**Kick-off: driverless electric orchard tractor with mower**

Fruit growers tell us that mowing the alleys takes a driver off other work every week of the season. They want a battery-electric tractor that mows by itself, with its own mower. Plan for 25 machines a year.

**Size.** In work the machine may be at most 2.8 m wide. To fit the growers' trailers and pass under hail nets, it stays within 4.6 m long, 2.2 m high and 1.7 t.

**Mowing.** One pass must cut at least 1.9 m and reach at least 300 mm outside the tractor's wheels, under the trees. Cutting height must be adjustable from 30 to 100 mm. The ground under the mower can lie 120 mm higher or lower than under the tractor, and the cut must follow it. The tractor must raise the mower and carry up to 130 kg more on the same mounting.

**Driving and energy.** It needs 7 km/h on the level and must work on slopes up to 8 %, also on wet grass. It must run four hours at an average draw of 7 kW. The growers' charging stations supply 48 V at 100 A, so the machine runs on 48 V. A full charge may take ten hours.

**Safety.** Nobody rides on it or watches it, and pickers walk the same alleys. It must stop before it touches a person standing in its way. Safety functions must reach performance level d of ISO 13849-1.

**Environment.** It works outdoors in rain, dust and clippings, and is hosed down afterwards.

**Cost and making.** Parts and labour together should stay below €65,000 a machine. We are a small farm-machinery builder, at home in sheet metal and welded steel. Tooling for the whole project may cost €10,000, and we have no machine that can mill a finished frame.

**Design reasoning**

**Cutting wider than the tractor**

The reach under the trees sets the layout. I keep the body 500 mm wide, so that 400 mm rear tyres and their mudguards end 700 mm from the middle. The mower goes behind, because in front it would stand in the view of the sensors that guard people. The price is that the tyres press the grass down before it is cut.

Three blades of about 720 mm would span the width. At the same tip speed of 58 m/s each would need 2.2 kW at 1,540 rpm, or 14 N m, which means a much larger motor or a belt. I take six 370 mm blades, each on its own 1.1 kW motor at 3,000 rpm and 3.5 N m, without gearing. They sit 352 mm apart across and 164 mm staggered, so neighbouring shafts are 388 mm apart. The blades clear each other by 18 mm while their cuts overlap by 18 mm. The cut is 2 × (880 + 185) = 2,130 mm and passes the mudguards by 365 mm.

One rigid deck loses on uneven ground: where the ground rises 4° each way from the middle, the cut at its ends and in its middle would differ by 1,065 × tan 4° = 74 mm, more than a 70 mm cut. So there are two decks of three rotors, each hinged fore and aft on a common frame and carried by two casters. The casters stand outboard of the hinge and would fold a deck up with about 300 N m. A spring 483 mm inboard of the hinge carries that: 635 N × 0.483 m = 307 N m. Its screwed seat levels the deck. Stops allow 4° up and 2° of droop, which keeps the inner blades apart.

Fifteen-millimetre spacers, moved above or below each caster sleeve, set the cut from 25 to 115 mm.

**Four hours within 1.7 tonnes**

Four hours at 7 kW is 28 kWh. Three lithium iron phosphate packs of 51.2 V and 230 Ah hold 35 kWh and weigh 98 kg each. Lead-acid at about 35 Wh/kg would weigh a tonne, adding 0.7 t and breaking the mass limit. All three packs upright in a row in the nose would lengthen the machine by some 520 mm, to about 4.66 m, which is too long. One therefore stands in the nose, where it loads the front axle, and one in a box on each flank between the wheels.

Each rear wheel gets its own 5 kW motor and 60:1 planetary gearbox, a bought unit with its own taper roller bearings. A single motor with a differential would lose its pull when one tyre slips. Two wheels rated at 900 N m push with 2 × 900 / 0.44 = 4.1 kN. An 8 % slope takes 1.2 kN at 1.5 t, and I allow 0.9 kN for rolling. At 50 rpm the speed is 2.3 m/s, or 8.3 km/h.

With the mower raised, 130 kg more behind and the nose weights on, each rear wheel carries about 6.8 kN, 245 mm outside the body: 1.7 kN m. On eight M12 screws at 270 mm that pulls the worst one with 2 × 1,670 / (8 × 0.135) = 3.1 kN. A 12 mm ring behind the 6 mm side plate gives them thread.

The front axle swings 8° each way on one 40 mm pin. Its 6 kN steering actuator has a 110 mm lever straight ahead and about 74 mm at the worse lock, so 440 N m remains there. I estimate 350 N m to turn the tyres at standstill. The nose weights raise the front load from about 0.54 to 0.64 t while the mower stands, which makes it 350 × 0.64 / 0.54 = 415 N m, close to the limit. Both are still to be tested.

**Lifting a mower that must float**

A three-point linkage ties the mower's roll to its two lower links, so all three links would need slack. I use two arms, one actuator and a cardan cross at the mower's centre, free to pitch and roll between stops. The actuator's pin runs in a 160 mm slot. Half of it, at the arms' ratio of 884/454, gives about 150 mm at the mower each way.

Mower and payload come to 433 kg. At the start of the lift the actuator needs 433 × 9.81 × 0.879 / 0.454 = 8.2 kN, and at the top 433 × 9.81 × 0.780 / 0.399 = 8.3 kN. The arms add less than 0.5 kN. It is rated at 10 kN.

The arms are 12 mm S355. Just behind their cross member each is 84 mm deep and sees 2,124 N × 467 mm / 14,000 mm³ = 71 MPa. The cross turns in sintered bronze bushes, loaded to 2,124 / (25 × 25) = 3.4 MPa.

**Stopping with nobody aboard**

Three safety scanners, in the nose and under the flank boxes, look 160 mm above the ground. The field ahead reaches 3.3 m past the bumper. Only the rear wheels brake, with a little under half the weight on them. At a grip of 0.3, and with the other wheels' rolling drag, that gives about 1.4 m/s², and 1.1 on a 3 % descent: 2.3² / (2 × 1.1) + 2.3 × 0.16 = 2.8 m. On 10 % the same speed would need over 6 m. With the nose weights on and 130 kg more behind, the same grip must stop 1.7 t, which leaves only 0.23 m/s² there: 1.4 m/s would need over 4 m, but 1 m/s needs 1 / (2 × 0.23) + 0.16 = 2.3 m. The safety controller therefore limits it to 1 m/s there and refuses anything steeper.

A stop also brakes the blades, in an estimated 0.7 s. A steel apron, rubber curtain and mat shield the front and top, but the curtain ends 8 mm above the cut, and the rear and ends are open below the mat and end guards. Lower curtains all round have to be worked out, and what still flies out tested. The foam bumper is a second line only.

**Welding a body we cannot mill**

At 25 a year, laser-cut and bent plate needs no dies of its own, and most of its holes are made in the flat sheet instead of being milled in a finished frame. The pivots of lift arms, cardan cross, front axle and decks get a 3 mm gap at each end, shimmed to 0.5 mm, which absorbs the scatter of welding. Bush seats are reamed or bored after welding. Pins, hubs and stems are turned. Among the body's covers the exception to sheet steel is the hood: steel would screen the modem below it, and an injection mould would exceed the tooling budget, so it is 3 mm ASA, vacuum-formed on one tool.

The body's covers lie on foam gaskets, and a filter fan cools the body. The mower's cable follows the right arm. Each deck's motor leads run inside its closed box, reached through plugged hand holes.

The drives go into the coated body first, then the nose pack, front axle, electrics, hitch, lid, hood, nose weights, flank packs, wheels and side covers. The mower is built separately and hung on last. The side covers come off with the wheels on, and a belly cover opens to the traction motors' terminals.

**What holds and what doesn't**

- Width: met, 2.47 m over the end guards. Length: met, 4.14 m. Height: met, 1.91 m at the beacon.
- Mass: adding up the pieces gives 1.49 t, and 1.57 t with the nose weights on. Both meet 1.7 t; to be weighed.
- Cut and reach: met, 2.13 m and 365 mm. Cutting height: met, 25 to 115 mm. Ground following: met at a 70 mm cut, about 150 mm each way. At the lowest cut it just reaches 120 mm down, with the actuator fully out, and at the highest it just reaches 120 mm up, where the mower's frame is about to meet the arms. With about 1 mm left for tolerances and pitch, neither is sure: a longer stroke and a lower yoke must be designed.
- Mower plus 130 kg: raising it is met, with at most 8.8 of 10 kN. Carrying it over rough ground isn't shown: the jolts on the actuator and fatigue at the arms' welds are still to be calculated. Such a load alone would take 130 × 1.14 / 1.485 = 100 kg off the front axle. Four removable steel plates of 20 kg on the nose balance it: 80 × 1.89 = 151 kg m against 130 × 1.14 = 148 kg m. They hang between bumper and lidar on four M12 bolts, put through the front wall from behind and closed with lock nuts, clear of the fan and behind the crushed bumper. The model shows them on; with the mower alone they come off, since they take 0.2 kN off the rear wheels.
- Speed: met, 8.3 km/h. Slope: the drive force is enough. On wet grass the tyres grip with only about 2 kN, hardly the 2.1 kN that 8 % needs: missed. A spring on the lift arms must shift 1 kN of the mower's weight to the tractor, which adds 1 × 2.62 / 1.485 × 0.3 = 0.5 kN of grip; that is to be tested, with the deck springs set anew. Its anchors, clear of the actuator and its leads, and its pull over the 150 mm of float each way have to be worked out.
- Four hours at 7 kW: met, 28 of 35 kWh. With every rotor at full rating the blades alone draw 7.5 kW, and the time gets shorter.
- 48 V and charging: the time is met, 3 × 230 Ah / 100 A = 6.9 h. Full packs need about 57 V; we must ask the growers whether their stations give that.
- Stopping for a person: forwards to be tested, 2.8 m within 3.3 m, or 3.2 m with the nose weights on and 130 kg more behind. That leaves too little for scanner error and brake wear, so with this load the limit must drop to 2 m/s, which needs about 2.5 m. In reverse it is missed, since nothing senses behind. It therefore reverses only at 0.6 m/s, blades off, while someone holds a key. A fourth safety scanner must watch the way behind the mower; its place, for the mower both down and raised, and its input on the safety controller have to be worked out. Thick growth at scanner height will also stop it.
- Performance level d: scanners, safety controller and slope sensor are bought to it; the whole chain, with our own relay board, is to be calculated and tested.
- Rain, dust and hosing down: to be tested, first at the fan and filters in the body's walls.
- No milling of finished frames: met; their seats are reamed or bored.
- Cost and tooling: not costed; parts, labour and tool need pricing before release. Bought drives, die-free sheet work, one forming tool and pieces shared between left and right serve it.

**Blind behind, short of grip on wet slopes**

The model that follows doesn't yet have the rear scanner, the arms' spring, the mower's lower curtains, the longer lift stroke, the lower yoke or the 2 m/s limit for the extra load. These and the open sums and tests hold up its release.

design.py (build123d, millimetres) builds the pieces and their assembly, and ends with product, the parts list, where each made piece names the folder of its shop programs. Its other words: bodies: what moves as one, the first standing still; joins: how the copies of a body hold; joints: a tree, each at 0 in the pose drawn; stops: copies that meet at the end of a range; loops: pins that close a linkage; couples: gears, screws, belts and cables; rolls: how it runs on the floor; springs: their two ends; cables: drawn only; order: each copy with the way it comes from, and how far; show: about six seconds of the product at work; along: threaded on before the wire is fixed; yearly: how many are made in a year; spec: the ratings, loads, sizes and flows of such a product; drives: what moves each axis; tools: tool points with their payload. Part 1 of 6:

FILE: design.py
"""Driverless electric orchard tractor with a six-rotor mower. x to the right, y forward, z up; the origin lies under the rear axle."""

import math
from functools import cache

from build123d import *


SIDES = (1, -1)  # right, left
UP, DOWN, RIGHT, LEFT, FORE, AFT = (0, 0, 1), (0, 0, -1), (1, 0, 0), (-1, 0, 0), (0, 1, 0), (0, -1, 0)
ON_BASE = (Align.CENTER, Align.CENTER, Align.MIN)
CLEAR = {3: 3.4, 4: 4.5, 5: 5.5, 6: 6.6, 8: 9, 10: 11, 12: 13.5, 16: 17.5, 18: 20}  # clearance holes
PILOT = {6: 8, 8: 10.5, 10: 12.5, 12: 14.8}  # holes for the pilots of weld nuts, DIN 929
PITCH = {3: 0.5, 4: 0.7, 5: 0.8, 6: 1, 8: 1.25, 10: 1.5, 12: 1.75, 16: 2, 18: 1.5, 20: 1.5, 22: 1.5, 32: 1.5}
EDGE_BREAK = 0.4  # ground round the large sheets and tube ends that a hand can reach; small pieces are tumbled
FINGER_HOLE = 10  # a finger gets into wider openings, so their edges are broken too where they lie open
BEND_RELIEF = 1  # a short flange begins to bend that far beyond its sheet's edge


def ring(pcd, count, first=0, centre=(0, 0)):
    """Hole centres on a pitch circle."""
    turns = [math.radians(first + 360 * k / count) for k in range(count)]
    return [(centre[0] + pcd / 2 * math.cos(a), centre[1] + pcd / 2 * math.sin(a)) for a in turns]


def corners(u, v, centre=(0, 0)):
    """Four hole centres at plus and minus u and v."""
    return [(centre[0] + a * u, centre[1] + b * v) for a in SIDES for b in SIDES]


def pair(u, v):
    return [(u, v), (-u, v)]


def sin(degrees):
    return math.sin(math.radians(degrees))


def cos(degrees):
    return math.cos(math.radians(degrees))


# Body
BODY_HALF, BODY_BOTTOM, BODY_TOP = 250, 280, 1183
PLATE, FLOOR_T, SKIN = 6, 4, 2
INSIDE = BODY_HALF - PLATE
WALL_Y, WALL_FLANGE, WALL_BEND = -200, 60, 12
SEAM_Y = WALL_Y + WALL_FLANGE
STEP_Y, NOSE_Y, NOSE_T = 1010, 1860, 20
NOSE_INSIDE = NOSE_Y - NOSE_T
SHELF_Z, SHELF_REAR = 640, -85
SHELF_TOP = SHELF_Z + PLATE
SHELF_HOLE_D, SHELF_HOLES = 70, pair(115, 215) + [(150, 1790)]  # cable ways
LID_END, LID_DROP = 403, 75
SEAL, SEAL_T = 2, 3  # the covers lie on closed-cell foam: as squeezed, and as cut
COVER_Z = BODY_TOP + SEAL
LID_TOP = COVER_Z + SKIN
SIDE_COVER, SIDE_OPENING, HATCH_OPENING = (SEAM_Y + 2, LID_END, 942, 1134, 3), (-90, 360, 975, 1095, 25), (-100, 100, 568, 662, 10)
FRAME_HALF, FRAME_OPENINGS = 208, [(-79, 255), (445, 970), (1110, 1785)]  # in the frame under lid and hood
BELLY_Y, BELLY_OPENING, BELLY_LAP = 140, 340, 36  # under the traction motors' terminals
BELLY_SCREWS = [(i * (BELLY_OPENING + BELLY_LAP) / 2, BELLY_Y + k * (BELLY_OPENING + BELLY_LAP) / 2) for i in (-1, 0, 1) for k in (-1, 0, 1) if i or k]
FAN, FAN_Z, OUTLET, OUTLETS_AT, VENT_FLANGE_T = 177, 1000, 125, pair(125, 460), 4  # standard cut-outs of cabinet filter fans
FAN_SCREWS, OUTLET_SCREWS = (corners(cut / 2 + 14, cut / 2 + 14) for cut in (FAN, OUTLET))
LID_SCREWS = [(y, 1122) for y in (-76, 156, 385)]
COVER_SCREWS = [(y, 955) for y in (-90, 148, 385)]  # above the mudguard, so that the cover comes off with the wheel on
LID_HATCH_AT, LID_OPENING, LID_LAP = (0, 88), (340, 274), 30  # over the inverters
LID_HATCH_SCREWS = [(i * (LID_OPENING[0] + LID_LAP) / 2, LID_HATCH_AT[1] + k * (LID_OPENING[1] + LID_LAP) / 2) for i in (-1, 0, 1) for k in (-1, 0, 1) if i or k]
TIE_W, TIE_T, EYE_TIE_W = 70, 16, 95
EYE_Y, BEACON_AT, ANTENNA_AT, LID_PLUG_AT = -165, (205, -130), (205, 290), (150, -170)
NOSE_LUG_T, NOSE_EYE = 16, (NOSE_Y + 35, 1225)  # the tractor hangs from this and the rear eye, which takes 720 kg
POST_D, POST_WALL, POST_FOOT_T, POST_BOLT_X, POST_BORE = 22, 3, 6, 26, 14
BEACON_Z, ANTENNA_Z, ANTENNA_PLATE_T, ANTENNA_SCREW = 1680, 1322, 4, 30
RADIO_Y, HOOD_SCREW_X, HOOD_SCREW_Y, HOOD_SCREW_PITCH = 1040, 228, 430, 232
HOOD_SCREWS = [(0, HOOD_SCREW_Y)] + [p for k in range(7) for p in pair(HOOD_SCREW_X, HOOD_SCREW_Y + k * HOOD_SCREW_PITCH)]
POST_SCREWS = [(x + k * POST_BOLT_X, y) for x, y in (BEACON_AT, ANTENNA_AT) for k in SIDES]
STOP_WASHER_D = 22  # washers in the top gasket keep the screws from crushing it
HOOD_START, HOOD_T, HOOD_SKIRT, HOOD_ROOT, HOOD_HOLE = 405, 3, 40, 9, 10
HOOD_ROWS = [(560, 70, -10), (700, 112, 50), (900, 140, 118), (1100, 158, 188), (1300, 168, 256), (1480, 168, 298), (1620, 160, 302), (1720, 142, 262), (1785, 118, 150), (1820, 90, -10)]  # y, half width, height
BUMPER_Z, BUMPER_H, BUMPER_DEEP, BUMPER_RAIL = 260, 150, 300, 14  # it meets a body 200 high, and gives 190 after it has switched
BUMPER_HALF, BUMPER_NOSE_HALF, WALL_EAR = 510, 450, 400  # as wide as the front tyres
LIDAR_Z, SENSOR_DEEP = 700, 105  # it stays behind the crushed bumper
SCANNER, SCANNER_Z, SENSOR_WINDOW_H = (112, 100), 235, 50  # three hang upside down, in the nose and under the battery boxes, and scan 160 above the ground
SCANNER_Y, FLANK_SCANNER_X = NOSE_INSIDE - SENSOR_DEEP - 3, 490  # their backs
SKID_W, SKID_T, SKID_Z = 96, 4, 126  # the foot of a scanner's bracket guards its window
FLANK_WAYS, LEAD_HOLE_D = pair(215, 700), 20  # the flank scanners' leads rise through floor and shelf
BUMPER_SCREWS = [(x, BUMPER_Z) for x in (-340, -100, 100, 340)]
LIDAR_SCREWS, SCANNER_SCREWS = pair(32, LIDAR_Z), pair(35, 0)
WEIGHT, WEIGHTS, WEIGHT_Z = (500, 320, 16), 4, 507  # removable plates of 20 kg between bumper and lidar; they balance 130 kg beyond the mower
WEIGHT_HOLES, WEIGHT_BOLTS = (corners(80, 100, (0, z)) for z in (0, WEIGHT_Z))

# Fittings of the rear wall, as x and z
DISPLAY_AT, STOP_AT, START_AT, ISOLATOR_AT, CHARGE_AT = (0, 1102), (-80, 1003), (80, 1003), (-115, 889), (-120, 750)
DISPLAY_SCREWS, ISOLATOR_SCREWS, CHARGE_SCREWS, SOCKET_SCREWS = corners(78, 52), pair(44, 0), corners(35, 36), [(0, 38), (0, -38)]
HATCH_HALF, HATCH_BOTTOM, HATCH_TOP, HATCH_T = 131, 500, 700, 4
HATCH_KNOBS, HATCH_SCREWS = pair(91, 680), pair(118, 552) + pair(112, 520)
SOCKETS_AT = [(0, 615), (68, 615)]
LEAD_HOLE, SPARE_HOLES = (-185, 735), [(-54, 734), (175, 734)]

# Electrics on the shelf: width, length, height, and where they stand
INVERTER, INVERTERS_AT = (160, 190, 70), pair(115, 45)
CONTACTOR_BOX, CONTACTOR_AT = (300, 200, 130), (0, 630)
CONVERTER, CONVERTER_AT = (150, 130, 60), (-120, 880)
CONTROLLER, CONTROLLER_AT = (160, 140, 45), (-115, 1200)
COMPUTER, COMPUTER_AT = (180, 140, 70), (115, 1200)
RADIO, RECEIVER_AT, MODEM_AT = (100, 80, 35), (65, RADIO_Y), (-65, RADIO_Y)
SMALL_BATTERY, SMALL_BATTERY_AT = (160, 75, 100), (120, 880)
SAFETY, SAFETY_AT = (170, 110, 50), (0, 385)
TILT_BOX, SLOPE_AT = (110, 50, 40), (0, 205)
CONTACTOR_PLUGS = [(x, y) for y in (-75, -25, 25, 75) for x in (-120, -60, 0, 60, 120)]
SAFETY_PLUGS = [(x, y) for y in (-34, 0, 34) for x in (-64, -32, 0, 32, 64)]
CONTROLLER_PLUGS = [(x, y) for y in (-45, 0, 45) for x in (-54, -18, 18, 54)]
INVERTER_PLUGS = [(x, 78) for x in (-24, 0, 24)] + [(x, 52) for x in (-45, 0, 45)] + pair(25, 24)
CONVERTER_PLUGS, SMALL_BATTERY_PLUGS = [(x, -45) for x in (-45, 0, 45)], [(x, 0) for x in (-54, -18, 18, 54)]
COMPUTER_PLUGS, RADIO_PLUGS = [(x, -45) for x in (-60, -20, 20, 60)], pair(28, 0)
UNIT_FOOT, POST_RISE, SMALL_PLUG, BIG_PLUG = 4, 12, (20, 18), (30, 28)
BOARD, BOARD_AT, BOARD_HOLES, STANDOFF = (130, 76, 1.6), (162, 300), corners(60, 33) + [(0, 33), (0, -33)], 10
BOARD_SHELF_Z, BOARD_SHELF_T, BOARD_MARGIN = 960, 4, 8  # the board's fuse lies just inside the right side cover
BOARD_PLUGS = {"supply": (-42, 28), "safety": (24, 28), "left brake": (-44, -28), "left inverter": (-20, -28), "right inverter": (20, -28), "right brake": (44, -28)}

# Rear wheels and drives
TYRE_R, TYRE_HALF, WHEEL_X, LUGS = 440, 200, 495, 18  # 400/60-15.5
RIM_R, RIM_HALF, HUB_FACE, DISC_T = 197, 165, 525, 8
WHEEL_BOLTS = ring(205, 6)  # six M18 on 205, bore 161
DRIVE_BORE, DRIVE_FLANGE, DRIVE_FLANGE_T, DRIVE_PILOT, DRIVE_RATIO = 220, 300, 15, 20, 60
DRIVE_BOLTS, MOTOR_SCREWS, MOTOR_FLANGE_T = ring(270, 8, 22.5), ring(194, 4, 45), 12
MOTOR_SHAFT_D, MOTOR_SHAFT_L, SUN_PRESS = 24, 46, 0.02  # the gearbox's sun comes loose, and is pressed onto this keyed shaft until it bottoms
ENCODER_Z, ENCODER_L = 183, 24  # the shaft's tail stands out of the encoder, so that the press bears on it and not on the bearings
CAP_T, CAP_SCREWS, DISCONNECT_PIN, DISCONNECT_STROKE = 4, pair(28, 0), 8, 7  # of the gearbox's hub disconnect
GUARD_R, GUARD_X, GUARD_HALF, GUARD_T, GUARD_FROM, GUARD_TO = 500, 481, 219, 4, -17, 145
STAY_D, STAY_WALL, STAY_END, STAY_FLANGE_T, STAY_BOLT, STAY_ANGLES = 27, 3, 664, 6, 28, (108, -8)
CLAMP_X, CLAMP_BLOCK, CLAMP_LEG, CLAMP_PAD = 168, 12, 17.5, 8
STAY_R = GUARD_R + CLAMP_BLOCK + STAY_D / 2
STAYS = [(STAY_R * cos(a), TYRE_R + STAY_R * sin(a)) for a in STAY_ANGLES]
STAY_BOLTS = [(y, z + k * STAY_BOLT) for y, z in STAYS for k in SIDES]

# Battery boxes
BOX_REAR, BOX_FRONT, BOX_OUT, BOX_TOP, BOX_BEVEL = 405, 990, 636, 1186, (41, 36)
TRAY_REAR, TRAY_FRONT, TRAY_Z, TRAY_T, CLEAT_T = 550, BOX_FRONT - 3, 295, 4, 8
SPLIT_Z, SPLIT_ANGLE, SPLIT_FLANGE, SPLIT_SCREWS = 632, 35, 30, (30, 185, 460)  # the cover parts from the tray along a slope
SPLIT_LENGTH = (BOX_FRONT - TRAY_REAR) / cos(SPLIT_ANGLE)
SPLIT_TOP = SPLIT_Z + SPLIT_LENGTH * sin(SPLIT_ANGLE)
SPLIT_SCREW_X, BOX_HEEL, HEEL_Y, BOX_LAP = BOX_OUT + 18, 795, TRAY_REAR - 50, 25
HEEL_Z = SPLIT_Z + (2 * SKIN + BEND_RELIEF) / cos(SPLIT_ANGLE)
NAME_PLATE_AT, NAME_PLATE_T, NAME_SCREWS = (715, 978), 1.5, corners(61, 47)
BONDING_AT, REAR_SEAL_Z = (965, 320), (810, 1110)
CLEAT_Y, CLEAT_Z, CLEAT_BOLT = (TRAY_REAR + TRAY_T + 20, TRAY_FRONT - TRAY_T - 20), 460, 115
TRAY_BOLTS = [(y, CLEAT_Z + k * CLEAT_BOLT) for y in CLEAT_Y for k in SIDES]
BOX_TAB, BOX_TAB_Z = (34, 150, 5), 1060
BOX_TAB_SCREWS = [(BOX_FRONT + BOX_TAB[0] / 2, BOX_TAB_Z + k * 55) for k in SIDES]
PACK, PACK_Y, NOSE_PACK_Y, PACK_BOLTS = (370, 240, 510), 820, 1620, corners(160, 95)  # one in each box and one in the nose
PACK_LID, PACK_POLES, PACK_SOCKET, MODULE_Z = 4, pair(50, -60), (0, -60), (20, 239, 456)
PACK_EAR, PACK_EYE_Z, PACK_EYE_D = (70, 6), 532, 24  # a crane takes a pack by two ears
CONE_D, CONE_H, CONE_LEAD, CONE_SEAT, CONE_PLUG, PACK_CONES = 39, 16, 10, 40, 16, [(0, 85), (0, -85)]  # two cones lead it over its bolt holes
PACK_WAY, PACK_WAY_PITCH = (PACK_Y + PACK_SOCKET[1], 900), 18  # where a side pack's three leads enter the body
PACK_LEAD_D, THIN_D, SCANNER_LEAD_D, STEER_LEAD_D = 13, 5, 6, 9
NOSE_LEADS = [(0, 14, THIN_D), (14, -8, SCANNER_LEAD_D), (-10, -10, STEER_LEAD_D)]  # through the shelf in the nose: x, y and diameter

# Plain pivots: sintered bushes 25 x 32 x 25 on flanged pins
PIN_HOLE, PIN_D, PIN_L, BUSH_OD, BUSH_L, BUSH_FLANGE = 25, 24.93, 40, 32, 25, 3.5
END_GAP, SHIM_T = 3, 2.5  # the gap at each end of a pivot takes up the scatter of welded spans; shims are packed into it to leave 0.5
BUSH_PRESS, SEAT_L = 0.04, 26  # the bushes are sold r7, for an H7 seat, which is reamed or bored after welding
BIG_PIN, SMALL_PIN = (84, 12, 66, 8), (64, 10, 48, 6)  # flange, its thickness, pitch circle, screw
HOUSING_D, HOUSING_BORE, HOUSING_L, CROSS_TUBE_D = 44, 26, 40, 34
CROSS_WALL, TIE_ROD_D, TIE_ROD_GRIP, PIN_TAP = 8, 12, 20, 24  # a rod through the cross bar ties its two pins, and so the arms' tips
BOX_WALL, ROD_D = 4, 20  # of hollow sections, and of tie rods
SLEEVE_D, SLEEVE_L = 54, 100

# Front axle
FRONT_Y, FRONT_R, FRONT_HALF, FRONT_X, KINGPIN_X = 1485, 250, 100, 410, 270  # 20 x 8.00-10
AXLE_PIN_HOLE, AXLE_PIN_D, AXLE_BUSH_OD, AXLE_BUSH_L, AXLE_BUSH_FLANGE = 40, 39.92, 50, 40, 5  # sintered bushes 40 x 50 x 40
AXLE_TUBE_D, KINGPIN_SLEEVE_L, BOSS_L = 65, 120, 240
KNUCKLE_D, KNUCKLE_TOP, KNUCKLE_BLEND, THRUST_T, LEVER, LEVER_T, ACKERMANN = 62, 286, 2, 3, 110, 12, 20
KINGPIN_SLEEVE_Z = KNUCKLE_TOP + THRUST_T + AXLE_BUSH_FLANGE
AXLE_Z = KINGPIN_SLEEVE_Z + KINGPIN_SLEEVE_L / 2
AXLE_H, AXLE_W, AXLE_WALL, CHEEK_T, SWING, SWING_STOP_X = 100, 60, 5, 12, 8, 100
BOSS_HOLE, STUB_ROOT, STUB_COLLAR, STUB_SEAT, STUB_THREAD = AXLE_TUBE_D + 0.2, 35, 38, 30, 27
FLAG_T, FLAG_SCREW = 10, (38, 38)
CHEEK_Y = BOSS_L / 2 + AXLE_BUSH_FLANGE + END_GAP
SWING_STOP_Z = AXLE_Z + (AXLE_H / 2 + SWING_STOP_X * sin(SWING)) / cos(SWING)
KINGPIN_TOP = KINGPIN_SLEEVE_Z + KINGPIN_SLEEVE_L + AXLE_BUSH_FLANGE + 0.3
HUB_IN, HUB_L, HUB_D, HUB_FLANGE, BEARING_W, FRONT_BOLTS = 95, 80, 74, 57, 16, ring(100, 4, 45)  # bearings 6206; four M12 on 100
HUB_SEAT = 61.99  # 62 M7
LEVER_Z = KNUCKLE_TOP - LEVER_T
TRACK_HALF, TRACK_Z, ROD_END_L = KINGPIN_X - ACKERMANN, LEVER_Z - 10, 33
STEER_X, STEER_PIN_L, STEER_POST_D = -120, 30, 28
STEER_Z = LEVER_Z - STEER_PIN_L / 2
STEER_ACTUATOR = dict(closed=320, stroke=160, neck=48, pin=20.1, eye=29.4, rod=24, tube=34, wide=58, deep=85, motor=190, leads=[(0, 52)])
RELIEF_L = 35  # the ribbed sleeves in which an actuator's leads leave it

# Hitch, as y and z
ARM_PIVOT, CROSS, ROD_PIN, TOP_PIN = (-258, 457), (-1137, 555), (-690, 596), (-525, 1168)
ARM_X, ARM_T, GUIDE_X, GUIDE_T, HITCH_T, FOOT_T = 153, 12, 168, 8, 8, 10
HITCH_X = GUIDE_X + GUIDE_T
HITCH_BOLT_X, HITCH_BOLT_Z, GUIDE_BOLTS, CHEEK_BOLT = 211, (666, 509), [(-238, 622), (-276, 616)], (-285, 557)
HOOP_FOOT, HOOP_LEAN, HOOP_L, HOOP_W, HOOP_T, HOOP_BEND = (-350, 638), 12.5, 467, 28, 6, 8
HOOP_LINE = [(s * (GUIDE_X + GUIDE_T / 2), z) for s, z in ((-1, 0), (-1, HOOP_L), (1, HOOP_L), (1, 0))]
GUIDE_TIP, GUIDE_Z, GUIDE_SLOPE = -838, 640, 4.5
MEMBER, MEMBER_WALL, MEMBER_AT, LUG_X, LUG_T, LUG_HOLE = 60, 5, (-640, 520), 19.7, 10, 16.1
ARM_GUSSET = (95, 175, 6)  # across, along the arm, thick
FLOAT, FLOAT_SLOT = 160, 16.5  # the rod's pin floats in a slot, so that the mower follows the ground
CLIP_Y, CLIP_Z, CLIP_LEG, CLIP_T = (-770, -930), 577, 24, 3  # the mower's cable on the right arm
FEED_D = 22  # its braided sleeve runs the whole length
BRIDGE_X, BRIDGE_T, BRIDGE_Z, BRIDGE_TUBE, BRIDGE_AT = 162, 12, (1105, BODY_TOP - TIE_T), 40, (-462, 1158)
BRIDGE_RELIEF = 2  # behind the antenna tie, the sides' top edges lie so much lower
SLOT_GAP, SLOT_SQUEEZE = 4, 1.5  # foam fills the wall's slots round the bridge
SLOT_TOP = BRIDGE_Z[1] - BRIDGE_RELIEF + SLOT_GAP
KEEPER_W, KEEPER_H, KEEPER_NOTCH, KEEPER_Y = 52, 50, 35.5, ANTENNA_AT[1] - 20  # under the antenna tie, round the bridge's tails
ANGLE_T, ANGLE_BOLT_Y, ANGLE_Z = 6, -238, 1137
LIFT_ACTUATOR = dict(closed=430, stroke=250, neck=62, pin=16.1, eye=38, rod=30, tube=42, wide=76, deep=100, motor=240, leads=pair(18, 55))
LIFT_LENGTH = math.dist(TOP_PIN, ROD_PIN)
DOWN_SWITCH, DOWN_SWITCH_Z = (14, 8, 90), 238  # on the actuator's tube: it is shut while the rod is out far enough for the mower to stand
LIFT_WAY = (0, (ROD_PIN[0] - TOP_PIN[0]) / LIFT_LENGTH, (ROD_PIN[1] - TOP_PIN[1]) / LIFT_LENGTH)
GUSSET_T, ROLL_L, ROLL, ROLL_PAD, ROLL_STOP_T = 4, 245, 10, (84, 104), 20
PITCH_DOWN, PITCH_UP, ARM_EDGE = 15, 11, CROSS[1] - 42
PEG_D, PEG_L, PEG_R, PEG_ANGLE, FINGER_X, FINGER_T = 20, 34, 75, -17, 134, 10  # on both arms
PEG_AT = (CROSS[0] + PEG_R * cos(PEG_ANGLE), CROSS[1] + PEG_R * sin(PEG_ANGLE))
ROLL_Z = CROSS[1] - CROSS_TUBE_D / 2 - GUSSET_T - HOUSING_D / 2

# Mower; y counts from its middle, under the cross bar
MOWER_Y = CROSS[0]
BEAM_HALF, BEAM_Y, BEAM_Z, BEAM_H, BEAM_W, BEAM_WALL, VENT_D = 565, 238, 248, 80, 40, 3, 6
SPINE, SPINE_TOP, TOP_PLATE_T = 70, 438, 12
SPINE_HOLE, SPINE_SLEEVE_WALL = ROD_D + 0.2, 3.5
BRACKET_Y, BRACKET_T, BRACKET_HALF, BRACKET_BOLTS = ROLL_L / 2 + BUSH_FLANGE + END_GAP, 10, 55, corners(16, 155)
BOLT_SLEEVE_D, BOLT_SLEEVE_WALL = 17, 3
BRACKET_Z = SPINE_TOP + TOP_PLATE_T
# The yoke meets the arms' lower edges, and so limits pitch and roll together: in any pose the motors' caps stay clear of the arms.
YOKE_T, YOKE_TOP, YOKE_HORN = 15, 480, (125, 145, 503)
YOKE_LEDGE = CROSS[1] + (ARM_EDGE - CROSS[1] - (BEAM_Y + YOKE_T) * sin(PITCH_UP)) / cos(PITCH_UP)
ROTOR_PITCH, STAGGER, BLADE_D, BLADE_T, CUT_Z = 352, 82, 370, 4, 70
# On its casters a deck would fold up with 300 N m. A spring on its hanger bears this at level, and lets the deck follow the ground both ways.
# The droop ends with the inner blades still clear of each other.
FOLD_X, FOLD_Z, FOLD_UP, DROOP = 1.5 * ROTOR_PITCH, 205, 4, 2
ROTORS = [(FOLD_X - ROTOR_PITCH, STAGGER, 0), (FOLD_X, -STAGGER, 90), (FOLD_X + ROTOR_PITCH, STAGGER, 180)]  # x, y and the way of the terminal box
PAN_IN, PAN_OUT, PAN_HALF, PAN_BOTTOM, PAN_TOP, PAN_T, PAN_FLOOR_T = 63, 993, 190, 171, 206, 4, 3
PAN_CORNER, POCKET_X, POCKET_T = 10, 92, 4  # bars are welded into the bends' reliefs; the spring stands in a walled pocket
PAN_CORNERS = [(x, k * (PAN_HALF - PAN_CORNER / 2)) for x in (PAN_IN + PAN_CORNER / 2, PAN_OUT - PAN_CORNER / 2) for k in SIDES]
MOTOR_BOLTS, MOTOR_FOOT, SPIGOT, CONDUIT_R = ring(184, 4, 45), 10, 110, 135
CONDUITS = [(x + CONDUIT_R * cos(a), y + CONDUIT_R * sin(a)) for x, y, a in ROTORS]
VENT_AT, DRIVE_BOX, DRIVE_BOX_AT, TILT_AT = (84, 162), (116, 90, 156), (342, -112), (505, 130)
DRIVE_SEAL, DRIVE_GROOVE = (60, 3), (4, 2.3)  # the O-ring round a drive's cable entry: bore and cord; its groove: width and depth
LINK_D, LINK_Z, LINK_TURN, LINK_RUN, GLAND_D = 19, 310, 40, 81, 32  # one sheathed cable joins the drives; it passes under the spine at that angle
LINK_CLIP_AT = (-(LINK_D + 2) * sin(LINK_TURN), (LINK_D + 2) * cos(LINK_TURN))
DRIVE_PLUGS = pair(30, 0)
SPINDLE_TUBE_D, SPINDLE_TUBE_WALL = 127, 4  # shuts the deck's cable duct off from each shaft
HAND_HOLE_D, HAND_HOLES = 70, CONDUITS + [(DRIVE_BOX_AT[0], -80)]  # in the duct's floor
DECK_LUG_T, BEAM_LUG_Y, BEAM_LUG_T, FOLD_BUSH_D, FOLD_FLANGE = 16, 232, 15, 23, 1.5
PIVOT_END, BEAM_LUG_R = BEAM_LUG_Y + FOLD_FLANGE + END_GAP, 25
MAT_T, MAT_SQUEEZE, MAT_REAR, APRON_FRONT, APRON_T, STRIP_T = 6, 1, -392, 352, 3, 4
MAT_IN, MAT_OUT = 5, PAN_OUT + 8
LIP_Z, LIP_BEND, LIP_OUT = 132, 6, 1065  # the apron's lip ends well above the blades
CURTAIN_X, CURTAIN_Z, CURTAIN_SCREW_Z = (MAT_IN + LIP_OUT) / 2, (CUT_Z + 8, 158), 144  # a rubber curtain hangs from it
ROLLER_AT, ROLLER_D, ROLLER_W, ROLLER_SLEEVE, ROLLER_ARM_T = (141, 425, 105), 100, 60, (17, 62), 6  # each deck's anti-scalp roller runs 15 below its blades
STRIP_Y = STAGGER + MOTOR_BOLTS[0][1]
STRIP_X = [x + k * MOTOR_BOLTS[0][0] for (x, _, _), k in zip(ROTORS, (-1, 1, 1))]
MAT_Z = PAN_BOTTOM - MAT_T
MAT_BOLTS = [(x, k * STRIP_Y) for k in SIDES for x in STRIP_X]
MOTOR_HOLES = [(x + u, y + v) for x, y, _ in ROTORS for u, v in MOTOR_BOLTS]
DECK_POST_D, DECK_POST_Z = 18, MAT_Z + MAT_SQUEEZE  # tapped posts tie the pan to its floor, and take the bolts of motors and mat
DECK_POSTS = MOTOR_HOLES + [p for p in MAT_BOLTS if min(math.dist(p, q) for q in MOTOR_HOLES) > 1]
FLAP_X, FLAP_T, FLAP_BOLTS = (210, 836), 6, [(-207, 191), (-229, 185)]
BAR_T, BAR_W, BAR_H, BAR_FROM = 3, 32, 15, 45  # the angle over the mat's rear edge
BAR_REAR, BAR_X, BAR_L = MAT_REAR - 2 * BAR_T, (BAR_FROM + PAN_OUT) / 2, PAN_OUT - BAR_FROM
EDGE_Y, EDGE_W, EDGE_PITCH, EDGE_SPACER_D = MAT_REAR + 14, 22, 180, 8  # strips clamp the mat to that angle, and the curtain to the lip; spacers limit the squeeze
EDGE_SCREWS = [((k - 2.5) * EDGE_PITCH, 0) for k in range(6)]
END_GUARD_T, END_GUARD_BOLTS, END_GUARD_KNEE, END_GUARD_SLOPE, END_GUARD_FRONT = 4, pair(150, 188), 1048, 18, 320
HANGER_X, HANGER_Z, HANGER_T, HANGER_HOLE, HANGER_SHANK, HANGER_D = 45, 405, 20, 12.5, 38, 25
HANGER_NECK, TAB_Z, TAB_T, TAB_X, TAB_HALF, TAB_CHEEK_T = 18, 305, 8, (10, 80), 50, 6
SPRING_D, SPRING_WIRE, SPRING_COILS, SPRING_FREE, SPRING_L = 76, 9, 7, 150, 130  # 32 N/mm, 635 N as fitted, 480 MPa at the stop
SEAT_T, SEAT_BOSS, FOLD_STOP_D, HANGER_ROD_GRIP = 6, 10, 30, 24  # the seat is screwed up or down its rod until the deck lies level
SEAT_Z = TAB_Z - SPRING_L - SEAT_T
FOLD_STOP_Z = FOLD_Z + (TAB_Z - FOLD_Z) / cos(FOLD_UP) - (FOLD_X - HANGER_X + FOLD_STOP_D / 2 - 3) * math.tan(math.radians(FOLD_UP))
HANGER_SHOULDER = FOLD_Z + (TAB_Z + TAB_T - FOLD_Z) / cos(DROOP) + (FOLD_X - HANGER_X + HANGER_D / 2 - 0.5) * math.tan(math.radians(DROOP))
TYPE_PLATE_AT, TYPE_SCREWS = (207, 289), corners(55, 15)
HUB_TOP, HUB_STEP, SHAFT_END, BLADE_BOLTS = 166, 124, 126, pair(31, 0)
HUB_BORE, KEY_W, KEY_TOP = 19.02, 6, 12.3

# Casters
CASTER_R, CASTER_HALF, TRAIL, FORK_HALF, FORK_T, FORK_TOP = 163, 80, 55, 100, 8, 343  # 13 x 6.50-6
STEM_WELD = 5  # the bevel under the fork, which the stem's weld fills
SPACER_D, SPACER_WALL, SPACER_H, SPACERS_BELOW, SPACERS_ABOVE = 38, 6, 15, 3, 3
SLEEVE_Z = FORK_TOP + SPACERS_BELOW * SPACER_H + BUSH_FLANGE
SPACER_Z = [FORK_TOP + k * SPACER_H for k in range(SPACERS_BELOW)] + [SLEEVE_Z + SLEEVE_L + BUSH_FLANGE + 0.3 + k * SPACER_H for k in range(SPACERS_ABOVE)]
STEM_PLAY = 2.7  # under the linch pin's head: room for the coats and the sawn lengths of six spacers
LINCH_Z, LINCH_HOLE, LINCH_PIVOT, LINCH_RING = SPACER_Z[-1] + SPACER_H + STEM_PLAY + 5, 6.5, 24, 37.7
CASTERS = [(553, -627), (935, 602)]
TUBE_D, TUBE_WALL, TUBE_BEND, TUBE_X, TUBE_Z, SADDLE_Y, SADDLE_T = 48, 5, 100, 675, 302, 157, 8
TUBE_HIGH = SLEEVE_Z + SLEEVE_L / 2
TUBE_KNEES = [(595, -473, TUBE_HIGH), (TUBE_X, -263, TUBE_Z), (TUBE_X, 237, TUBE_Z), (835, 492, TUBE_HIGH)]


# Drawing aids. Each draws on the sketch that is open.
def contour(*points, mode=Mode.ADD):
    """A closed outline. A third number rounds that corner; a negative one chamfers it."""
    if sum(a[0] * b[1] - b[0] * a[1] for a, b in zip(points, points[1:] + points[:1])) < 0:
        points = points[::-1]
    ends = []
    for before, here, after in zip(points[-1:] + points[:-1], points, points[1:] + points[:1]):
        tip, size = Vector(*here[:2]), here[2] if len(here) > 2 else 0
        back, on = (Vector(*before[:2]) - tip).normalized(), (Vector(*after[:2]) - tip).normalized()
        half = math.acos(max(-1, min(1, back.dot(on)))) / 2
        reach = size / math.tan(half) if size > 0 else -size
        crown = tip + (back + on).normalized() * (size / math.sin(half) - size) if size > 0 else None
        ends.append((tip + back * reach, crown, tip + on * reach))
    with BuildLine() as line:
        for (start, crown, end), following in zip(ends, ends[1:] + ends[:1]):
            if crown is not None:
                ThreePointArc(start, crown, end)
            for a, b in [(end, following[0])] + [(start, end)] * (crown is None):
                if (a - b).length > 1e-6:
                    Line(a, b)
    make_face(line.edges(), mode=mode)


def panel(u0, u1, v0, v1, r=0, mode=Mode.ADD):
    contour((u0, v0, r), (u1, v0, r), (u1, v1, r), (u0, v1, r), mode=mode)


def window(centre, width, height, r, mode=Mode.SUBTRACT):
    with Locations(centre):
        RectangleRounded(width, height, r, mode=mode)


def holes(d, centres=((0, 0),), mode=Mode.SUBTRACT):
    with Locations(*centres):
        Circle(d / 2, mode=mode)


def discs(d, centres=((0, 0),)):
    holes(d, centres, Mode.ADD)


def folded(t, r, *points):
    """The section of a sheet of thickness t along its middle line, with inside radius r at each bend."""
    line = [Vector(*p) for p in points]
    runs = [(b - a).normalized() for a, b in zip(line, line[1:])]
    left, right = [], []
    for tip, a, b in zip(line, runs[:1] + runs, runs + runs[-1:]):
        out = Vector(-(a + b).Y, (a + b).X) * (t / 2 / (1 + a.dot(b)))
        turn = a.cross(b).Z
        inner, outer = (0, 0) if abs(turn) < 1e-9 else (r, r + t) if turn > 0 else (r + t, r)
        left.append((*tuple(tip + out)[:2], inner))
        right.append((*tuple(tip - out)[:2], outer))
    contour(*left, *right[::-1])


def box_section(w, h, wall):
    RectangleRounded(w, h, 2 * wall)
    RectangleRounded(w - 2 * wall, h - 2 * wall, wall, mode=Mode.SUBTRACT)


def pipe_section(d, wall):
    Circle(d / 2)
    Circle(d / 2 - wall, mode=Mode.SUBTRACT)


def shifted(centres, by):
    return [(u + by[0], v + by[1]) for u, v in centres]


def unit_screws(size, count=4):
    """Screw holes in the feet of a boxed unit."""
    return corners(size[0] / 2 - 12, size[1] / 2 + 9) if count == 4 else [(0, k * (size[1] / 2 + 9)) for k in SIDES]


def hand(side):
    """Turns the open part into its left-hand twin."""
    if side < 0:
        mirror(about=Plane.YZ, mode=Mode.REPLACE)


def skins(sheet):
    """The faces of a sheet's two sides: its two largest flats, and all that run on from them through the bends."""
    faces = {face: set(face.edges()) for face in sheet.faces()}
    found = list(sheet.faces().filter_by(GeomType.PLANE).sort_by(SortBy.AREA)[-2:])
    for here in found:
        found += [face for face, edges in faces.items() if face not in found and any(here.normal_at(e @ 0.5).dot(face.normal_at(e @ 0.5)) > 0.9999 for e in edges & faces[here])]
    return found


def sawn_faces(tube):
    """The faces at a tube's two ends."""
    return tube.faces().filter_by(GeomType.PLANE).sort_by_distance(tube.center())[-2:]


def cut_edges(faces, openings=False):
    """The edges of the outline of those faces, and with openings also those round their wider holes."""
    wires = [face.outer_wire() for face in faces] + [wire for face in faces for wire in face.inner_wires() if openings and wire.length > math.pi * FINGER_HOLE]
    edges = [edge for wire in wires for edge in wire.edges()]
    return [edge for edge in edges if edges.count(edge) == 1]


def break_edges(piece, size, sides=skins, openings=False):
    """Chamfers the outline of the open piece on both of its sides; with a size of 0 it stays as it is cut."""
    if size:
        chamfer(cut_edges(sides(piece.part), openings), size)


# Body: a weldment of laser-cut plate
def make_rear_wall(broken=EDGE_BREAK):
    edge, mid = BODY_HALF - PLATE / 2, PLATE / 2
    with BuildPart() as wall:
        with BuildSketch(Plane.XY.offset(BODY_BOTTOM)):
            folded(PLATE, WALL_BEND, (-edge, WALL_FLANGE), (-edge, mid), (edge, mid), (edge, WALL_FLANGE))
        extrude(amount=BODY_TOP - BODY_BOTTOM)
        with BuildSketch(Plane.XZ):
            window(DISPLAY_AT, 140, 90, 4, Mode.ADD)
            panel(*HATCH_OPENING)
            for s in SIDES:  # the bridge's sides reach through, and rest on the slots' lower ends
                panel(s * (BRIDGE_X - SLOT_GAP), s * (BRIDGE_X + BRIDGE_T + SLOT_GAP), BRIDGE_Z[0], SLOT_TOP)
            discs(22.3, [STOP_AT, START_AT])
            discs(62, [ISOLATOR_AT, CHARGE_AT])
            discs(LEAD_HOLE_D, [LEAD_HOLE])
            discs(CLEAR[4], shifted(DISPLAY_SCREWS, DISPLAY_AT))
            discs(CLEAR[5], shifted(ISOLATOR_SCREWS, ISOLATOR_AT))
            discs(6, shifted(CHARGE_SCREWS, CHARGE_AT) + HATCH_KNOBS + HATCH_SCREWS)
            discs(6.5, SPARE_HOLES)
            discs(PILOT[12], [p for z in (*HITCH_BOLT_Z, ANGLE_Z) for p in pair(HITCH_BOLT_X, z)])
        extrude(amount=-PLATE, mode=Mode.SUBTRACT)
        with BuildSketch(Plane.YZ):
            discs(PILOT[8], shifted(STAY_BOLTS[:2], (-WALL_Y, 0)))
        extrude(amount=BODY_HALF, both=True, mode=Mode.SUBTRACT)
        break_edges(wall, broken)
    return wall.part


def make_slot_seal():
    slot, plate = BRIDGE_T / 2 + SLOT_GAP, BRIDGE_T / 2 - SLOT_SQUEEZE
    with BuildPart() as seal:
        with BuildSketch():
            panel(-slot, slot, BRIDGE_Z[0], SLOT_TOP)
            panel(-plate, plate, BRIDGE_Z[0], SLOT_TOP - SLOT_GAP - SLOT_SQUEEZE, mode=Mode.SUBTRACT)
        extrude(amount=PLATE)
    return seal.part


def make_side_plate(broken=EDGE_BREAK):
    with BuildPart() as plate:
        with BuildSketch():
            contour((SEAM_Y, BODY_BOTTOM), (STEP_Y, BODY_BOTTOM), (STEP_Y, SHELF_Z, 3), (NOSE_INSIDE, SHELF_Z), (NOSE_INSIDE, BODY_TOP), (SEAM_Y, BODY_TOP))
            panel(*SIDE_OPENING, Mode.SUBTRACT)
            holes(SHELF_HOLE_D, [PACK_WAY])
            holes(DRIVE_BORE, [(0, TYRE_R)])
            holes(CLEAR[12], shifted(DRIVE_BOLTS, (0, TYRE_R)))
            holes(6, LID_SCREWS + COVER_SCREWS + BOX_TAB_SCREWS)
            holes(PILOT[8], STAY_BOLTS[2:])
            holes(PILOT[10], TRAY_BOLTS)
        extrude(amount=PLATE)
        break_edges(plate, broken)
    return plate.part


def make_drive_ring():
    with BuildPart() as seat:
        with BuildSketch():
            Circle(DRIVE_FLANGE / 2)
            holes(DRIVE_BORE + 4)
            holes(12, DRIVE_BOLTS)
        extrude(amount=12)
    return seat.part


def make_floor(broken=EDGE_BREAK):
    rear = WALL_Y + PLATE
    with BuildPart() as floor:
        with BuildSketch():
            contour((-INSIDE, rear, WALL_BEND + 0.5), (INSIDE, rear, WALL_BEND + 0.5), (INSIDE, STEP_Y - PLATE), (-INSIDE, STEP_Y - PLATE))
            holes(12, pair(200, -140) + pair(200, 900))  # drains
            window((0, BELLY_Y), BELLY_OPENING, BELLY_OPENING, 25)
            holes(PILOT[6], BELLY_SCREWS)
            holes(LEAD_HOLE_D, FLANK_WAYS)
        extrude(amount=FLOOR_T)
        break_edges(floor, broken, openings=True)
    return floor.part


def make_belly_cover(gasket=False, broken=EDGE_BREAK):
    with BuildPart() as cover:
        with BuildSketch():
            window((0, BELLY_Y), BELLY_OPENING + 2 * BELLY_LAP, BELLY_OPENING + 2 * BELLY_LAP, 15, Mode.ADD)
            holes(7.5, BELLY_SCREWS)
            if gasket:
                window((0, BELLY_Y), BELLY_OPENING, BELLY_OPENING, 25)
        extrude(amount=SEAL_T if gasket else FLOOR_T)
        break_edges(cover, 0 if gasket else broken)
    return cover.part


def make_step_wall(broken=EDGE_BREAK):
    with BuildPart() as wall:
        with BuildSketch():
            panel(-INSIDE, INSIDE, BODY_BOTTOM, SHELF_Z)
            for centre in OUTLETS_AT:
                window(centre, OUTLET, OUTLET, 3)
                holes(6, shifted(OUTLET_SCREWS, centre))
        extrude(amount=PLATE)
        break_edges(wall, broken)
    return wall.part


def shelf_screws():
    units = [(INVERTER, p) for p in INVERTERS_AT] + [(CONTACTOR_BOX, CONTACTOR_AT)]
    light = [(CONVERTER, CONVERTER_AT), (SMALL_BATTERY, SMALL_BATTERY_AT), (CONTROLLER, CONTROLLER_AT), (COMPUTER, COMPUTER_AT), (SAFETY, SAFETY_AT), (TILT_BOX, SLOPE_AT)]
    return [p for size, centre in units for p in shifted(unit_screws(size), centre)] + [p for size, centre in light for p in shifted(unit_screws(size, 2), centre)]


def make_shelf():
    with BuildPart() as shelf:
        with BuildSketch():
            panel(-INSIDE, INSIDE, SHELF_REAR, NOSE_INSIDE)
            holes(SHELF_HOLE_D, SHELF_HOLES)
            holes(6, shelf_screws())
            holes(LEAD_HOLE_D, FLANK_WAYS)
            holes(CLEAR[10], shifted(PACK_BOLTS, (0, NOSE_PACK_Y)))
            holes(CONE_PLUG, shifted(PACK_CONES, (0, NOSE_PACK_Y)))
        extrude(amount=PLATE)
    return shelf.part


def make_board_shelf():
    inner, half = -BOARD[0] / 2 - BOARD_MARGIN, BOARD[1] / 2 + BOARD_MARGIN
    with BuildPart() as shelf:
        with BuildSketch():
            contour((inner, -half, 5), (INSIDE - BOARD_AT[0], -half), (INSIDE - BOARD_AT[0], half), (inner, half, 5))
            holes(3, BOARD_HOLES)
        extrude(amount=BOARD_SHELF_T)
    return shelf.part


def make_pack_cone():  # plug-welded from below, in a jig
    r = CONE_D / 2
    with BuildPart() as cone:
        with BuildSketch(Plane.XZ):
            contour((0, 0), (r, 0, -0.5), (r, CONE_H - CONE_LEAD), (r - CONE_LEAD, CONE_H), (0, CONE_H))
        revolve(axis=Axis.Z)
    return cone.part


def make_scanner_bracket():  # about the middle of the scanner's back
    mid, top, foot = -SKID_T / 2, TRAY_Z - SCANNER_Z - SKID_T / 2, SKID_Z - SCANNER_Z + SKID_T / 2
    with BuildPart() as bracket:
        with BuildSketch(Plane.YZ):
            folded(SKID_T, SKID_T, (NOSE_INSIDE - SCANNER_Y, top), (mid, top), (mid, foot), (SENSOR_DEEP, foot))
        extrude(amount=SKID_W / 2, both=True)
        with BuildSketch(Plane.XZ):
            discs(CLEAR[6], SCANNER_SCREWS)
            discs(LEAD_HOLE_D)
        extrude(amount=SKID_T, mode=Mode.SUBTRACT)
    return bracket.part


def make_front_wall(broken=EDGE_BREAK):  # carries the bumper; with the nose pack it keeps a fifth of the weight on the front axle when the mower is raised
    low, high = BUMPER_Z - BUMPER_H / 2, BUMPER_Z + BUMPER_H / 2
    right = [(WALL_EAR, low, 15), (WALL_EAR, high, 15), (110, high, 30), (110, SHELF_Z - 90, 30), (BODY_HALF, SHELF_Z), (BODY_HALF, BODY_TOP)]
    with BuildPart() as wall:
        with BuildSketch():
            contour(*right, *[(-p[0], *p[1:]) for p in right[::-1]])
            holes(CLEAR[6], BUMPER_SCREWS + LIDAR_SCREWS)
            holes(CLEAR[12], WEIGHT_BOLTS)
            holes(LEAD_HOLE_D, [(0, LIDAR_Z), (SHELF_HOLES[2][0], BUMPER_Z)])
            window((0, FAN_Z), FAN, FAN, 3)
            holes(6, shifted(FAN_SCREWS, (0, FAN_Z)))
        extrude(amount=NOSE_T)
        break_edges(wall, broken)
    return wall.part


def make_nose_lug():  # for a shackle
    y, z = NOSE_EYE
    with BuildPart() as lug:
        with BuildSketch():
            contour((NOSE_Y, BODY_TOP - 62), (NOSE_Y + 20, BODY_TOP - 62), (y + 34, z - 20, 40), (y + 34, z + 34, 33), (NOSE_Y + 1, z + 34, 33), (NOSE_Y + 1, BODY_TOP + 8), (NOSE_Y, BODY_TOP - 1))
            holes(30, [NOSE_EYE])
        extrude(amount=NOSE_LUG_T / 2, both=True)
    return lug.part


def make_nose_weight(broken=EDGE_BREAK):
    with BuildPart() as weight:
        with BuildSketch():
            RectangleRounded(*WEIGHT[:2], 20)
            holes(CLEAR[12], WEIGHT_HOLES)
        extrude(amount=WEIGHT[2])
        break_edges(weight, broken)
    return weight.part


def make_axle_cheek(broken=EDGE_BREAK):
    right = [(35, AXLE_Z - 42, 30), (SWING_STOP_X + 8, SWING_STOP_Z - 10), (SWING_STOP_X + 8, 520, 20), (INSIDE - 10, SHELF_Z - 20), (INSIDE - 10, SHELF_Z)]
    with BuildPart() as cheek:
        with BuildSketch():
            contour(*right, *[(-p[0], *p[1:]) for p in right[::-1]])
            holes(AXLE_PIN_HOLE, [(0, AXLE_Z)])
            holes(10, shifted([FLAG_SCREW], (0, AXLE_Z)))
            holes(55, pair(45, 560))
        extrude(amount=CHEEK_T)
        break_edges(cheek, broken)
    return cheek.part


def make_swing_stop():  # with the cheeks, two of these make a box
    with BuildPart() as stop:
        with BuildSketch():
            panel(-CHEEK_Y, CHEEK_Y, SWING_STOP_Z, SHELF_Z)
            window((0, SHELF_Z - 85), 170, 110, 30)
        extrude(amount=CHEEK_T)
    return stop.part


def make_axle_brace(broken=EDGE_BREAK):
    front = FRONT_Y - CHEEK_Y - CHEEK_T
    with BuildPart() as brace:
        with BuildSketch():
            contour((STEP_Y, SHELF_Z), (STEP_Y, 400), (front, 405), (front, SHELF_Z))
            window(((STEP_Y + front) / 2, 525), 220, 120, 40)
        extrude(amount=PLATE)
        break_edges(brace, broken, openings=True)
    return brace.part


def make_eye_tie():
    rear = WALL_Y + PLATE
    with BuildPart() as tie:
        with BuildSketch():
            contour((-INSIDE, rear, WALL_BEND + 0.5), (INSIDE, rear, WALL_BEND + 0.5), (INSIDE, rear + EYE_TIE_W), (-INSIDE, rear + EYE_TIE_W))
            holes(16, [(0, EYE_Y)])
            holes(POST_BORE, [BEACON_AT])
            holes(6, shifted(pair(POST_BOLT_X, 0), BEACON_AT))
        extrude(amount=TIE_T)
    return tie.part


def make_antenna_tie():
    with BuildPart() as tie:
        with BuildSketch():
            Rectangle(2 * INSIDE, TIE_W)
            holes(POST_BORE, [(ANTENNA_AT[0], 0)])
            holes(6, shifted(pair(POST_BOLT_X, 0), (ANTENNA_AT[0], 0)))
        extrude(amount=TIE_T - PLATE)
    return tie.part

def make_bridge_keeper():  # it bears the bridge's tail when the mower pushes the actuator
    side, notch = KEEPER_W / 2, BRIDGE_T / 2 + SLOT_GAP
    with BuildPart() as keeper:
        with BuildSketch():
            contour((-side, 0), (-side, -KEEPER_H, 8), (side, -KEEPER_H, 8), (side, 0))
            contour((-notch, 0), (-notch, -KEEPER_NOTCH, 3), (notch, -KEEPER_NOTCH, 3), (notch, 0), mode=Mode.SUBTRACT)
        extrude(amount=PLATE)
    return keeper.part


RADIO_SCREWS = [p for centre in (RECEIVER_AT, MODEM_AT) for p in shifted(unit_screws(RADIO, 2), centre)]


def make_top_frame():  # the seat of lid and hood; the radios stand on its second web
    with BuildPart() as frame:
        with BuildSketch():
            panel(-INSIDE, INSIDE, WALL_Y + PLATE + EYE_TIE_W, NOSE_INSIDE)
            for rear, front in FRAME_OPENINGS:
                panel(-FRAME_HALF, FRAME_HALF, rear, front, 10, Mode.SUBTRACT)
            holes(6, RADIO_SCREWS + HOOD_SCREWS)
            holes(POST_BORE, [ANTENNA_AT])
            holes(7.5, POST_SCREWS[2:])
        extrude(amount=PLATE)
    return frame.part


def make_top_gasket():
    with BuildPart() as gasket:
        with BuildSketch():
            panel(-BODY_HALF, BODY_HALF, WALL_Y + PLATE, NOSE_Y, 3)
            for rear, front in (FRAME_OPENINGS[0], (FRAME_OPENINGS[1][0] + 5, FRAME_OPENINGS[2][1])):
                panel(-FRAME_HALF, FRAME_HALF, rear, front, 10, Mode.SUBTRACT)
            holes(STOP_WASHER_D + 0.5, HOOD_SCREWS + POST_SCREWS)
            holes(POST_BORE, [BEACON_AT, ANTENNA_AT, LID_PLUG_AT])
            holes(36, [(0, EYE_Y)])
        extrude(amount=SEAL_T)
    return gasket.part


# Covers and posts
def make_lid(broken=EDGE_BREAK):
    edge, mid, rear = BODY_HALF + SEAL + 1.5 * SKIN, COVER_Z + SKIN / 2, WALL_Y + PLATE
    with BuildPart() as lid:
        with BuildSketch(Plane.XZ.offset(-LID_END)):
            folded(SKIN, SKIN, (-edge, LID_TOP - LID_DROP), (-edge, mid), (edge, mid), (edge, LID_TOP - LID_DROP))
        extrude(amount=LID_END - rear)
        with BuildSketch(Plane.XY.offset(COVER_Z)):
            discs(38, [(0, EYE_Y)])
            discs(POST_BORE, [BEACON_AT, ANTENNA_AT, LID_PLUG_AT])
            discs(CLEAR[6], POST_SCREWS)
            window(LID_HATCH_AT, *LID_OPENING, 20, Mode.ADD)
            discs(PILOT[6], LID_HATCH_SCREWS)
        extrude(amount=SKIN, mode=Mode.SUBTRACT)
        with BuildSketch(Plane.YZ):
            discs(7.5, LID_SCREWS)
        extrude(amount=edge + SKIN, both=True, mode=Mode.SUBTRACT)
        break_edges(lid, broken)
    return lid.part


def make_lid_hatch(gasket=False, broken=EDGE_BREAK):
    with BuildPart() as hatch:
        with BuildSketch():
            window(LID_HATCH_AT, *(size + 2 * LID_LAP for size in LID_OPENING), 15, Mode.ADD)
            holes(7.5, LID_HATCH_SCREWS)
            if gasket:
                window(LID_HATCH_AT, *LID_OPENING, 20)
        extrude(amount=SEAL_T if gasket else SKIN)
        break_edges(hatch, 0 if gasket else broken)
    return hatch.part


def make_side_cover(gasket=False, broken=EDGE_BREAK):
    with BuildPart() as cover:
        with BuildSketch():
            panel(*SIDE_COVER)
            holes(7.5, LID_SCREWS + COVER_SCREWS)
            if gasket:
                panel(*SIDE_OPENING, Mode.SUBTRACT)
        extrude(amount=SEAL_T if gasket else SKIN)
        break_edges(cover, 0 if gasket else broken)
    return cover.part


def make_hatch():
    with BuildPart() as hatch:
        with BuildSketch():
            panel(-HATCH_HALF, HATCH_HALF, HATCH_BOTTOM, HATCH_TOP, 3)
            holes(CLEAR[6], HATCH_KNOBS + HATCH_SCREWS)
            for centre in SOCKETS_AT:
                window(centre, 34, 52, 3)
                holes(4, shifted(SOCKET_SCREWS, centre))
        extrude(amount=HATCH_T)
    return hatch.part


def make_hatch_gasket():
    with BuildPart() as gasket:
        with BuildSketch():
            panel(-HATCH_HALF, HATCH_HALF, HATCH_BOTTOM, HATCH_TOP, 3)
            panel(*HATCH_OPENING, Mode.SUBTRACT)
            holes(CLEAR[6], HATCH_KNOBS + HATCH_SCREWS)
        extrude(amount=SEAL_T)
    return gasket.part


@cache
def hood_form(grow=0):
    """The inside of the hood's bulge, lofted through full, rounded sections."""
    with BuildPart() as form:
        for y, half, height in HOOD_ROWS:
            half, rise = half + grow, height + grow + HOOD_SKIRT
            right = [(half, -HOOD_SKIRT), (0.92 * half, 0.8 * rise - HOOD_SKIRT), (1.16 * half, 1.2 * rise - HOOD_SKIRT)]
            with BuildSketch(Plane.XZ.offset(-y)):
                with BuildLine():
                    crown = Bezier(*right, *[(-x, z) for x, z in right[::-1]])
                    Line(crown @ 1, crown @ 0)
                make_face()
        loft()
    return form.part


def hood_root(part, z):
    """The line along which the bulge rises from the flat at height z."""
    return part.edges().filter_by(GeomType.BSPLINE).filter_by_position(Axis.Z, z - 0.1, z + 0.1)


def make_hood():
    with BuildPart() as bulge:
        thicken(hood_form().faces().sort_by(SortBy.AREA)[-1], amount=HOOD_T)
        Box(2 * BODY_HALF, 3 * NOSE_Y, BODY_TOP, align=ON_BASE, mode=Mode.INTERSECT)
    with BuildPart() as hood:
        with BuildSketch():
            panel(-BODY_HALF, BODY_HALF, HOOD_START, NOSE_Y)
            holes(HOOD_HOLE, HOOD_SCREWS)
        extrude(amount=HOOD_T)
        add(hood_form(HOOD_T / 2), mode=Mode.SUBTRACT)
        add(bulge.part)
        for z in (HOOD_T, 0):
            fillet(hood_root(hood, z), HOOD_ROOT - z)
    return hood.part


def make_post_foot():
    with BuildPart() as foot:
        with BuildSketch():
            RectangleRounded(72, 44, 8)
            holes(POST_BORE)
            holes(CLEAR[6], pair(POST_BOLT_X, 0))
        extrude(amount=POST_FOOT_T)
    return foot.part


POST_Z = LID_TOP + POST_FOOT_T


def make_beacon_pole():
    with BuildPart() as pole:
        with BuildSketch():
            pipe_section(POST_D, POST_WALL)
        extrude(amount=BEACON_Z + 35 - POST_Z)
    return pole.part


def make_antenna_post():
    with BuildPart() as post:
        with BuildSketch():
            pipe_section(POST_D, POST_WALL)
        extrude(amount=ANTENNA_Z - POST_Z)
    return post.part


def make_antenna_plate():
    with BuildPart() as plate:
        with BuildSketch():
            RectangleRounded(76, 76, 10)
            holes(POST_BORE)
            holes(CLEAR[5], corners(ANTENNA_SCREW, ANTENNA_SCREW))
        extrude(amount=ANTENNA_PLATE_T)
    return plate.part


# Battery boxes. The cover and the side panel meet in flanges along a slope.
SPLIT = Plane((0, TRAY_REAR, SPLIT_Z), x_dir=RIGHT, z_dir=(0, cos(SPLIT_ANGLE), sin(SPLIT_ANGLE)))
SPLIT_FACE = Plane(SPLIT.origin, x_dir=RIGHT, z_dir=-SPLIT.y_dir)


def make_tray(broken=EDGE_BREAK):
    mid = TRAY_T / 2
    with BuildPart() as tray:
        with BuildSketch(Plane.YZ):
            folded(TRAY_T, TRAY_T, (TRAY_REAR + mid, SPLIT_Z - 10), (TRAY_REAR + mid, TRAY_Z + mid), (TRAY_FRONT - mid, TRAY_Z + mid), (TRAY_FRONT - mid, SPLIT_TOP + BOX_LAP))
        extrude(amount=(BOX_OUT - TRAY_T - BODY_HALF) / 2, both=True)
        with BuildSketch(Plane.XY.offset(TRAY_Z)):
            discs(CLEAR[10], shifted(PACK_BOLTS, (0, PACK_Y)))
            discs(CONE_PLUG, shifted(PACK_CONES, (0, PACK_Y)))
            discs(12, [(0, TRAY_REAR + 25)])  # drain
        extrude(amount=TRAY_T, mode=Mode.SUBTRACT)
        break_edges(tray, broken, openings=True)
    return tray.part


TRAY_X = (BOX_OUT - TRAY_T + BODY_HALF) / 2
